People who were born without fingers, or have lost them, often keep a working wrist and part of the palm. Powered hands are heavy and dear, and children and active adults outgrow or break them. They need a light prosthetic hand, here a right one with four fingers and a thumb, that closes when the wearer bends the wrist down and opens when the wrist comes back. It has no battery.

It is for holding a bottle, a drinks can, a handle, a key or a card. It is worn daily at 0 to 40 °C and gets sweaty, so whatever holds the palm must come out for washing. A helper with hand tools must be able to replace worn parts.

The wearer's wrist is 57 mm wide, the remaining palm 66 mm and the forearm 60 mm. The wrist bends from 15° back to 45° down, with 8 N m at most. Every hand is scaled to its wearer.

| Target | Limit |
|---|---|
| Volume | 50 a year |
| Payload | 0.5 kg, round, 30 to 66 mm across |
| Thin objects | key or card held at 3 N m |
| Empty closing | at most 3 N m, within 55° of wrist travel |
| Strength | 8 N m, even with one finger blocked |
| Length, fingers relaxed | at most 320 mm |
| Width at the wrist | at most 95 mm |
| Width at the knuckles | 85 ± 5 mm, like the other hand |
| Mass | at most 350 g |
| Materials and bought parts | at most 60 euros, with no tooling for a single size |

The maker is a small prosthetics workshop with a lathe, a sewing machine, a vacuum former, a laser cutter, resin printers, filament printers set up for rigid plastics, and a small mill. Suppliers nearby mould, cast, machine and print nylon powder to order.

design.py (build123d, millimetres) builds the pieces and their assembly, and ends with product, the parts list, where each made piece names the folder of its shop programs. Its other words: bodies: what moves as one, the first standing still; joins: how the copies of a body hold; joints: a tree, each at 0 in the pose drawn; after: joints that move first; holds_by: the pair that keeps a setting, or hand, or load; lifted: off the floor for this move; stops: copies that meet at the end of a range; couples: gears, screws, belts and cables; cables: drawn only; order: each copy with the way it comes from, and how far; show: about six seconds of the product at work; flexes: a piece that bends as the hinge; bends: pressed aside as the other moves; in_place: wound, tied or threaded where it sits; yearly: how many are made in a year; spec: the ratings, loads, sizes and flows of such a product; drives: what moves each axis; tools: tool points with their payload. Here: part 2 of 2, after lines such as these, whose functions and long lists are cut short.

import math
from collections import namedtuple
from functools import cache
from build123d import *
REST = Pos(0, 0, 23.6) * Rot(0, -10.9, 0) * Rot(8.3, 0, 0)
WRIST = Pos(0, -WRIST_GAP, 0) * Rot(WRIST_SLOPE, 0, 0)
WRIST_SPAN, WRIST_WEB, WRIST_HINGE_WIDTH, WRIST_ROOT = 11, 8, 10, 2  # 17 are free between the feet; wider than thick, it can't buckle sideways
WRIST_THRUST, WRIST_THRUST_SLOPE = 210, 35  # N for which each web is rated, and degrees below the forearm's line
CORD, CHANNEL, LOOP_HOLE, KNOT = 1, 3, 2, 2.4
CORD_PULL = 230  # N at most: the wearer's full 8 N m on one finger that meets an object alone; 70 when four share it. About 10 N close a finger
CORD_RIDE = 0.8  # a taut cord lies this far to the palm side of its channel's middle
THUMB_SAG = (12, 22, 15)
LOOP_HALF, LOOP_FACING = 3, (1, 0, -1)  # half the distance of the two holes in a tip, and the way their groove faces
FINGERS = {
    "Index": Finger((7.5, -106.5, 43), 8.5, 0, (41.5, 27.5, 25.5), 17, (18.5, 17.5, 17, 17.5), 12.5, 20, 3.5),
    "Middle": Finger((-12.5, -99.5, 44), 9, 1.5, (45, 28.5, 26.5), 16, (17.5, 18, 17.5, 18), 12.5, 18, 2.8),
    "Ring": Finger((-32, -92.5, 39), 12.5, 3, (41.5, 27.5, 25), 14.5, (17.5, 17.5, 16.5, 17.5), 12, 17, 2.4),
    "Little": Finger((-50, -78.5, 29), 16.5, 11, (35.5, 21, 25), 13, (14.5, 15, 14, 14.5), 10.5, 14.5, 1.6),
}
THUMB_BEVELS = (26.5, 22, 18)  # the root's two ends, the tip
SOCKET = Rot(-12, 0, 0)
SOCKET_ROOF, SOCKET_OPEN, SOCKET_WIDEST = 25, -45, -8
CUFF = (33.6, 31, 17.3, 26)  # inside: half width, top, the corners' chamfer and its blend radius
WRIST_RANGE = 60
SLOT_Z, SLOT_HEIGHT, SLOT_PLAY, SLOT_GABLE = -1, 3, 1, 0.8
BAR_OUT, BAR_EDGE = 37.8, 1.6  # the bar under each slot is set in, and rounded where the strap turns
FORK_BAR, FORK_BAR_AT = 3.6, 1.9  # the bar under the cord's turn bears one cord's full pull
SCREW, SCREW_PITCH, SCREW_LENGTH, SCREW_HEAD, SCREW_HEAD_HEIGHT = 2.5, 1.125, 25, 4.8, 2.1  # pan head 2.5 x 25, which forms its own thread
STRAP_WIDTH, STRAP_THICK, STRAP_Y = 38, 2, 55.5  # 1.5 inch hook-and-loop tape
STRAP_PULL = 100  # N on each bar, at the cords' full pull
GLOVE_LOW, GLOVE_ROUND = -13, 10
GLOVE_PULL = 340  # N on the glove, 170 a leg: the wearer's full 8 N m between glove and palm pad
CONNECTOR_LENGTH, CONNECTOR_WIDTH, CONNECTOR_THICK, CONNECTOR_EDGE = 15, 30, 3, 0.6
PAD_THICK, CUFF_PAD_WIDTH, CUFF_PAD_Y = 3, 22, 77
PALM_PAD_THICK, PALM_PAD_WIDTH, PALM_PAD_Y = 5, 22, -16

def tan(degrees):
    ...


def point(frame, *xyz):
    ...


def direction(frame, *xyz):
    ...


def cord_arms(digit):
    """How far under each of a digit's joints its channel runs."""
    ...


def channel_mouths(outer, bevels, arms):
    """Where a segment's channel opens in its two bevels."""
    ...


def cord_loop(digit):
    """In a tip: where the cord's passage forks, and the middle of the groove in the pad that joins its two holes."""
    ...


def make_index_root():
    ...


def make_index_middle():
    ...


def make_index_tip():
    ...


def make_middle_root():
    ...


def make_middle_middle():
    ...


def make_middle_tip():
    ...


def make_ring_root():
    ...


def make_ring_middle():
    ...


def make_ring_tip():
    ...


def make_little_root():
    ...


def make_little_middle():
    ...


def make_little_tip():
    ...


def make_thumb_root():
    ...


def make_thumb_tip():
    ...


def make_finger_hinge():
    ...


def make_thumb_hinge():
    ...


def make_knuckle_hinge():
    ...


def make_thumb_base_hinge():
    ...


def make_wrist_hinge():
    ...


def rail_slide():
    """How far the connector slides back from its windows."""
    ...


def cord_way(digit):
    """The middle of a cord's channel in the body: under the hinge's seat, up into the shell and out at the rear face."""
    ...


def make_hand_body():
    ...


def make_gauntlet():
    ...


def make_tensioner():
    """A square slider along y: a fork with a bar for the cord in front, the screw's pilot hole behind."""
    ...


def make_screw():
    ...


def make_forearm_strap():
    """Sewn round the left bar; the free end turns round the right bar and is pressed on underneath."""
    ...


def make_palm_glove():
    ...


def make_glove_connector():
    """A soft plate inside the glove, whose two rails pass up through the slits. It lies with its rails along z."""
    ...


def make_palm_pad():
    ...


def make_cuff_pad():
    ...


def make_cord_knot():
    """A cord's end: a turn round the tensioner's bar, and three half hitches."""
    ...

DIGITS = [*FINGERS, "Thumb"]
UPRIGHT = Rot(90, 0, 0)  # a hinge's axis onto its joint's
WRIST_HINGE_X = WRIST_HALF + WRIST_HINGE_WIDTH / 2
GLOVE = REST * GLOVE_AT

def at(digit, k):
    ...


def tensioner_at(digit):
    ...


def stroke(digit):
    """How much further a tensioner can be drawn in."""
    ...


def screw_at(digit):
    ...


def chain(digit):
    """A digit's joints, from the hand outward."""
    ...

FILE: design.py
def cord(digit):
    """From the knot on the tensioner over the wrist, through the body and the segments, and round the loop in the tip."""
    way, arms = cord_way(digit), [CORD_RIDE + arm for arm in cord_arms(digit)]
    stations = [[f"{digit.lower()} tensioner", point(tensioner_at(digit), 0, -KNOT, 0), direction(REST, 0, -1, 0)]]
    if digit == "Thumb":
        stations += [["hand body", point(REST, THUMB_SAG), direction(REST, 0, -1, 0)]]
    stations += [["hand body", point(REST, way @ share), direction(REST, -(way % share))] for share in (0.95, 0.8, 0.65, 0.5, 0.35, 0.22, 0.12, 0.04)]
    joints = chain(digit)
    for k, (inner, outer) in enumerate(zip(joints, joints[1:])):
        bevels = THUMB_BEVELS if digit == "Thumb" else (inner.bend / 2, outer.bend / 2)
        run = Edge.make_line(*(point(inner.frame, mouth) for mouth in channel_mouths(inner.frame.inverse() * outer.frame, bevels, arms[k:])))
        stations += [[inner.segment.lower(), run @ share, run % share] for share in (0.05, 0.95)]
    last, (fork, groove) = joints[-1], cord_loop(digit)
    mouth, across = Vector(0, 0, -arms[-1]), Vector(0, LOOP_HALF, 0)
    out, home = groove - fork + across / 2, fork - groove + across / 2
    loop = [((mouth + fork) / 2, fork - mouth), (fork + across / 2 + out * 0.6, out), (groove, -across), (fork - across / 2 - home * 0.6, home), (fork - across / 2, home)]
    stations += [[last.segment.lower(), point(last.frame, p), direction(last.frame, d)] for p, d in loop]
    return {"d": CORD, "finish": "white plastic", "through": stations}


def digit_steps(digit):
    """Hinges and segments slide together sideways; then the whole digit is pushed into the body."""
    base, *others = chain(digit)
    across = direction(base.frame, 0, 1, 0)
    steps = [{"put": [f"{base.segment}-1"]}]
    steps += [{"put": [copy], "from": -across, "travel": 25} for joint in others for copy in (joint.hinge, f"{joint.segment}-1")]
    steps += [{"put": [base.hinge], "from": across, "travel": 25}]
    return [{"group": digit.lower(), "steps": steps}, {"put": [f"@{digit.lower()}"], "from": direction(base.frame, 1, 0, 0), "travel": 30}]


if __name__ == "__main__":
    knuckle_hinge, finger_hinge, wrist_hinge = make_knuckle_hinge(), make_finger_hinge(), make_wrist_hinge()
    tensioner, screw, knot = make_tensioner(), make_screw(), make_cord_knot()
    assembly = Compound(children=[
        REST * make_gauntlet(),  # Gauntlet-1
        REST * make_hand_body(),  # Hand body-1
        at("Index", 0) * make_index_root(),  # Index root-1
        at("Index", 1) * make_index_middle(),  # Index middle-1
        at("Index", 2) * make_index_tip(),  # Index tip-1
        at("Middle", 0) * make_middle_root(),  # Middle root-1
        at("Middle", 1) * make_middle_middle(),  # Middle middle-1
        at("Middle", 2) * make_middle_tip(),  # Middle tip-1
        at("Ring", 0) * make_ring_root(),  # Ring root-1
        at("Ring", 1) * make_ring_middle(),  # Ring middle-1
        at("Ring", 2) * make_ring_tip(),  # Ring tip-1
        at("Little", 0) * make_little_root(),  # Little root-1
        at("Little", 1) * make_little_middle(),  # Little middle-1
        at("Little", 2) * make_little_tip(),  # Little tip-1
        at("Thumb", 0) * make_thumb_root(),  # Thumb root-1
        at("Thumb", 1) * make_thumb_tip(),  # Thumb tip-1
        *[at(name, 0) * UPRIGHT * knuckle_hinge for name in FINGERS],  # Knuckle hinge
        *[at(name, k) * UPRIGHT * finger_hinge for name in FINGERS for k in (1, 2)],  # Finger hinge
        at("Thumb", 0) * UPRIGHT * make_thumb_base_hinge(),  # Thumb base hinge-1
        at("Thumb", 1) * UPRIGHT * make_thumb_hinge(),  # Thumb hinge-1
        *[REST * WRIST * Plane.YZ.offset(side * WRIST_HINGE_X).location * wrist_hinge for side in (1, -1)],  # Wrist hinge
        *[tensioner_at(digit) * tensioner for digit in DIGITS],  # Tensioner
        *[screw_at(digit) * screw for digit in DIGITS],  # Tensioner screw
        *[tensioner_at(digit) * Pos(0, FORK_BAR_AT, 0) * knot for digit in DIGITS],  # Cord knot
        REST * Pos(0, STRAP_Y, 0) * make_forearm_strap(),  # Forearm strap-1
        REST * Pos(0, CUFF_PAD_Y, 0) * make_cuff_pad(),  # Cuff pad-1
        GLOVE * make_palm_glove(),  # Palm glove-1
        GLOVE * UPRIGHT * make_glove_connector(),  # Glove connector-1
        REST * SOCKET * Pos(0, PALM_PAD_Y, 0) * make_palm_pad(),  # Palm pad-1
    ])


def made(name, material, finish):
    return {name: {"folder": name.lower().replace(" ", "_"), "material": material, "finish": finish}}


BLACK, ELASTIC, TAPE = "#2b292c plastic", "black rubber", "black fabric"
ACROSS, TO_ELBOW = direction(REST, 1, 0, 0), direction(REST, 0, 1, 0)
JOINTS = [joint for digit in DIGITS for joint in chain(digit)]
ADJUSTERS = [(digit, digit.lower(), n) for n, digit in enumerate(DIGITS, 1)]
KEY_GRASP = {"thumb base": 18, "thumb end joint": 18}  # here the thumb meets the side of the curled index finger

product = {
    "name": "Flexy-Hand 2 prosthetic hand",
    "yearly": 50,
    "pieces": {
        **made("Gauntlet", "PLA", BLACK),
        **made("Hand body", "PLA", BLACK),
        **{name: piece for joint in JOINTS for name, piece in made(joint.segment, "PLA", BLACK).items()},
        # The rubber is polyurethane
        **made("Knuckle hinge", "rubber", ELASTIC),
        **made("Finger hinge", "rubber", ELASTIC),
        **made("Thumb base hinge", "rubber", ELASTIC),
        **made("Thumb hinge", "rubber", ELASTIC),
        **made("Wrist hinge", "rubber", ELASTIC),
        **made("Tensioner", "PLA", BLACK),
        "Tensioner screw": {"bought": f"TAPPING {SCREW}x{SCREW_LENGTH}"},
        "Cord knot": {"bought": "braided low-stretch UHMWPE cord 1 mm, knotted end", "material": "UHMWPE cord", "finish": "white plastic", "grams": 0.1},
        **made("Forearm strap", "fabric", TAPE),
        **made("Palm glove", "fabric", TAPE),
        **made("Glove connector", "rubber", ELASTIC),
        **made("Cuff pad", "foam", "black foam"),
        **made("Palm pad", "foam", "black foam"),
    },
    "bodies": {
        "gauntlet": ["Gauntlet-1", "Forearm strap-1", "Cuff pad-1", "Wrist hinge-1", "Wrist hinge-2"],
        "hand body": ["Hand body-1", "Palm glove-1", "Glove connector-1", "Palm pad-1"],
        **{joint.segment.lower(): [f"{joint.segment}-1", joint.hinge] for joint in JOINTS},
        **{f"{name} tensioner": [f"Tensioner-{n}", f"Cord knot-{n}"] for _, name, n in ADJUSTERS},
        **{f"{name} screw": [f"Tensioner screw-{n}"] for _, name, n in ADJUSTERS},
    },
    "joins": [
        # The keyholes and the heads' shoulders take the pull. Sideways each bulb lies between its seat's blind end and its lip.
        *[[joint.hinge, f"{piece}-1", "snap"] for joint in JOINTS for piece in (joint.segment, joint.carrier)],
        *[[f"Wrist hinge-{n}", "Gauntlet-1", "glue"] for n in (1, 2)],  # the seats' barbs and floors hold the hand sideways, should the glue let go
        ["Wrist hinge-1", "Hand body-1", "glue"],
        *[[f"Cord knot-{n}", f"Tensioner-{n}", "tie"] for _, _, n in ADJUSTERS],
        ["Forearm strap-1", "Gauntlet-1", "sew"],  # it is sewn to itself, in a loop round the left bar
        ["Cuff pad-1", "Gauntlet-1", "glue"],  # both pads are self-adhesive
        ["Palm pad-1", "Hand body-1", "glue"],
        ["Glove connector-1", "Hand body-1", "snap"],
    ],
    "joints": [
        {"name": "wrist", "type": "hinge", "on": "gauntlet", "moves": "hand body", "at": (REST * WRIST).position, "axis": ACROSS, "range": [0, WRIST_RANGE], "flexes": "Wrist hinge-1", "holds_by": "hand", "lifted": True},
        *[{"name": joint.name, "type": "hinge", "on": joint.carrier.lower(), "moves": joint.segment.lower(), "at": joint.frame.position, "axis": direction(joint.frame, 0, 1, 0),
           "range": [0, joint.bend], "flexes": joint.hinge, "lifted": True} for joint in JOINTS],
        # The cord holds each screw's head on the housing, and the formed thread keeps the setting.
        *[{"name": f"{name} tension", "type": "slide", "on": "gauntlet", "moves": f"{name} tensioner", "at": tensioner_at(digit).position, "axis": TO_ELBOW, "range": [0, stroke(digit)], "holds_by": "load"}
          for digit, name, _ in ADJUSTERS],
        *[{"name": f"{name} adjuster", "type": "screw", "pitch": SCREW_PITCH, "on": f"{name} tensioner", "moves": f"{name} screw", "at": screw_at(digit).position, "axis": -TO_ELBOW,
           "range": [0, 360 * stroke(digit) / SCREW_PITCH], "after": {f"{name} tension": stroke(digit)}} for digit, name, _ in ADJUSTERS],
    ],
    "bends": [["Wrist hinge-2", "Hand body-1"]],
    "stops": [{"joint": "wrist", "at": WRIST_RANGE, "between": ["Index root-1", "Hand body-1"]},  # the shut fingers stop the wrist through their cords
              *[{"joint": joint.name, "at": joint.bend, "between": [f"{joint.segment}-1", f"{joint.carrier}-1"]} for joint in JOINTS],
              *[{"joint": f"{name} tension", "at": end, "between": [f"{piece}-{n}", "Gauntlet-1"]} for digit, name, n in ADJUSTERS for end, piece in ((0, "Tensioner screw"), (stroke(digit), "Tensioner"))]],
    # A digit's joints share one cord: the knuckle leads, and each stops on what is held. The thumb starts when its slack is taken up.
    "couples": [{"follows": joint.name, "drive": "wrist", "ratio": KEY_GRASP.get(joint.name, joint.bend) / WRIST_RANGE, "cable": True} for joint in JOINTS],
    # There is no supply, motor, sensor or board: the wearer's wrist draws the five cords.
    "cables": [cord(digit) for digit in DIGITS],
    "order": [
        {"put": ["Hand body-1"]},
        *[step for digit in DIGITS for step in digit_steps(digit)],
        {"put": ["Glove connector-1"], "path": [direction(GLOVE, 0, -1, 0) * rail_slide(), direction(GLOVE, 0, 0, -1) * 45]},
        {"put": ["Palm glove-1"], "in_place": "threaded"},  # it hangs on the rails as they go in, and gathers in front of them
        {"put": ["Palm pad-1"], "from": direction(REST * SOCKET, 0, 0, -1), "travel": 45},
        {"group": "cuff", "steps": [
            {"put": ["Gauntlet-1"]},
            {"put": [f"Tensioner-{n}" for *_, n in ADJUSTERS], "from": -TO_ELBOW, "travel": 30},
            {"put": [f"Tensioner screw-{n}" for *_, n in ADJUSTERS], "from": TO_ELBOW, "travel": 25},
            {"put": ["Cuff pad-1"], "from": direction(REST, 0, 0, -1), "travel": 45}]},
        {"put": ["@cuff"], "from": TO_ELBOW, "travel": 30},
        {"put": ["Wrist hinge-1"], "from": -ACROSS, "travel": 15},
        {"put": ["Wrist hinge-2"], "from": ACROSS, "travel": 15},
        {"put": [f"Cord knot-{n}" for *_, n in ADJUSTERS], "in_place": "tied"},  # each cord is knotted in its tip and fed back to the wrist first
        {"put": ["Forearm strap-1"], "in_place": "threaded"},
    ],
    "show": [{"move": {"wrist": WRIST_RANGE}, "seconds": 2}, {"move": {"wrist": 0}, "seconds": 1.5}, {"move": {"wrist": 0.7 * WRIST_RANGE}, "seconds": 1.3}, {"move": {"wrist": 0}, "seconds": 1.2}],
    "drives": [],  # body-powered: it has no motor
    "tools": [{"on": "Hand body-1", "at": point(at("Middle", 0), 10, 0, -35), "payload_kg": 0.5}],
    "spec": {
        "grams": 300,
        "size": [290, None, None],
        "loads": [
            *[{"on": f"Tensioner-{n}", "newtons": CORD_PULL, "way": -TO_ELBOW, "at": point(tensioner_at(digit), 0, FORK_BAR_AT, 0)} for digit, _, n in ADJUSTERS],
            *[{"on": f"Wrist hinge-{n}", "newtons": WRIST_THRUST, "way": direction(REST, 0, 1, tan(WRIST_THRUST_SLOPE)), "at": point(REST * WRIST, side * WRIST_HINGE_X, -WRIST_SPAN, 0)}
              for n, side in ((1, 1), (2, -1))],
            {"on": "Palm glove-1", "newtons": GLOVE_PULL, "way": direction(GLOVE, 0, 0, -1), "at": point(GLOVE, 0, 0, GLOVE_LOW)},
            {"on": "Glove connector-1", "newtons": GLOVE_PULL, "way": direction(GLOVE, 0, 0, -1), "at": point(GLOVE, 0, 0, SOCKET_ROOF - CONNECTOR_THICK)},
            {"on": "Gauntlet-1", "newtons": STRAP_PULL, "way": direction(REST, 0, 0, -1), "at": point(REST, (CUFF[0] + BAR_OUT) / 2, STRAP_Y, SLOT_Z - SLOT_HEIGHT / 2)},
        ],
    },
}
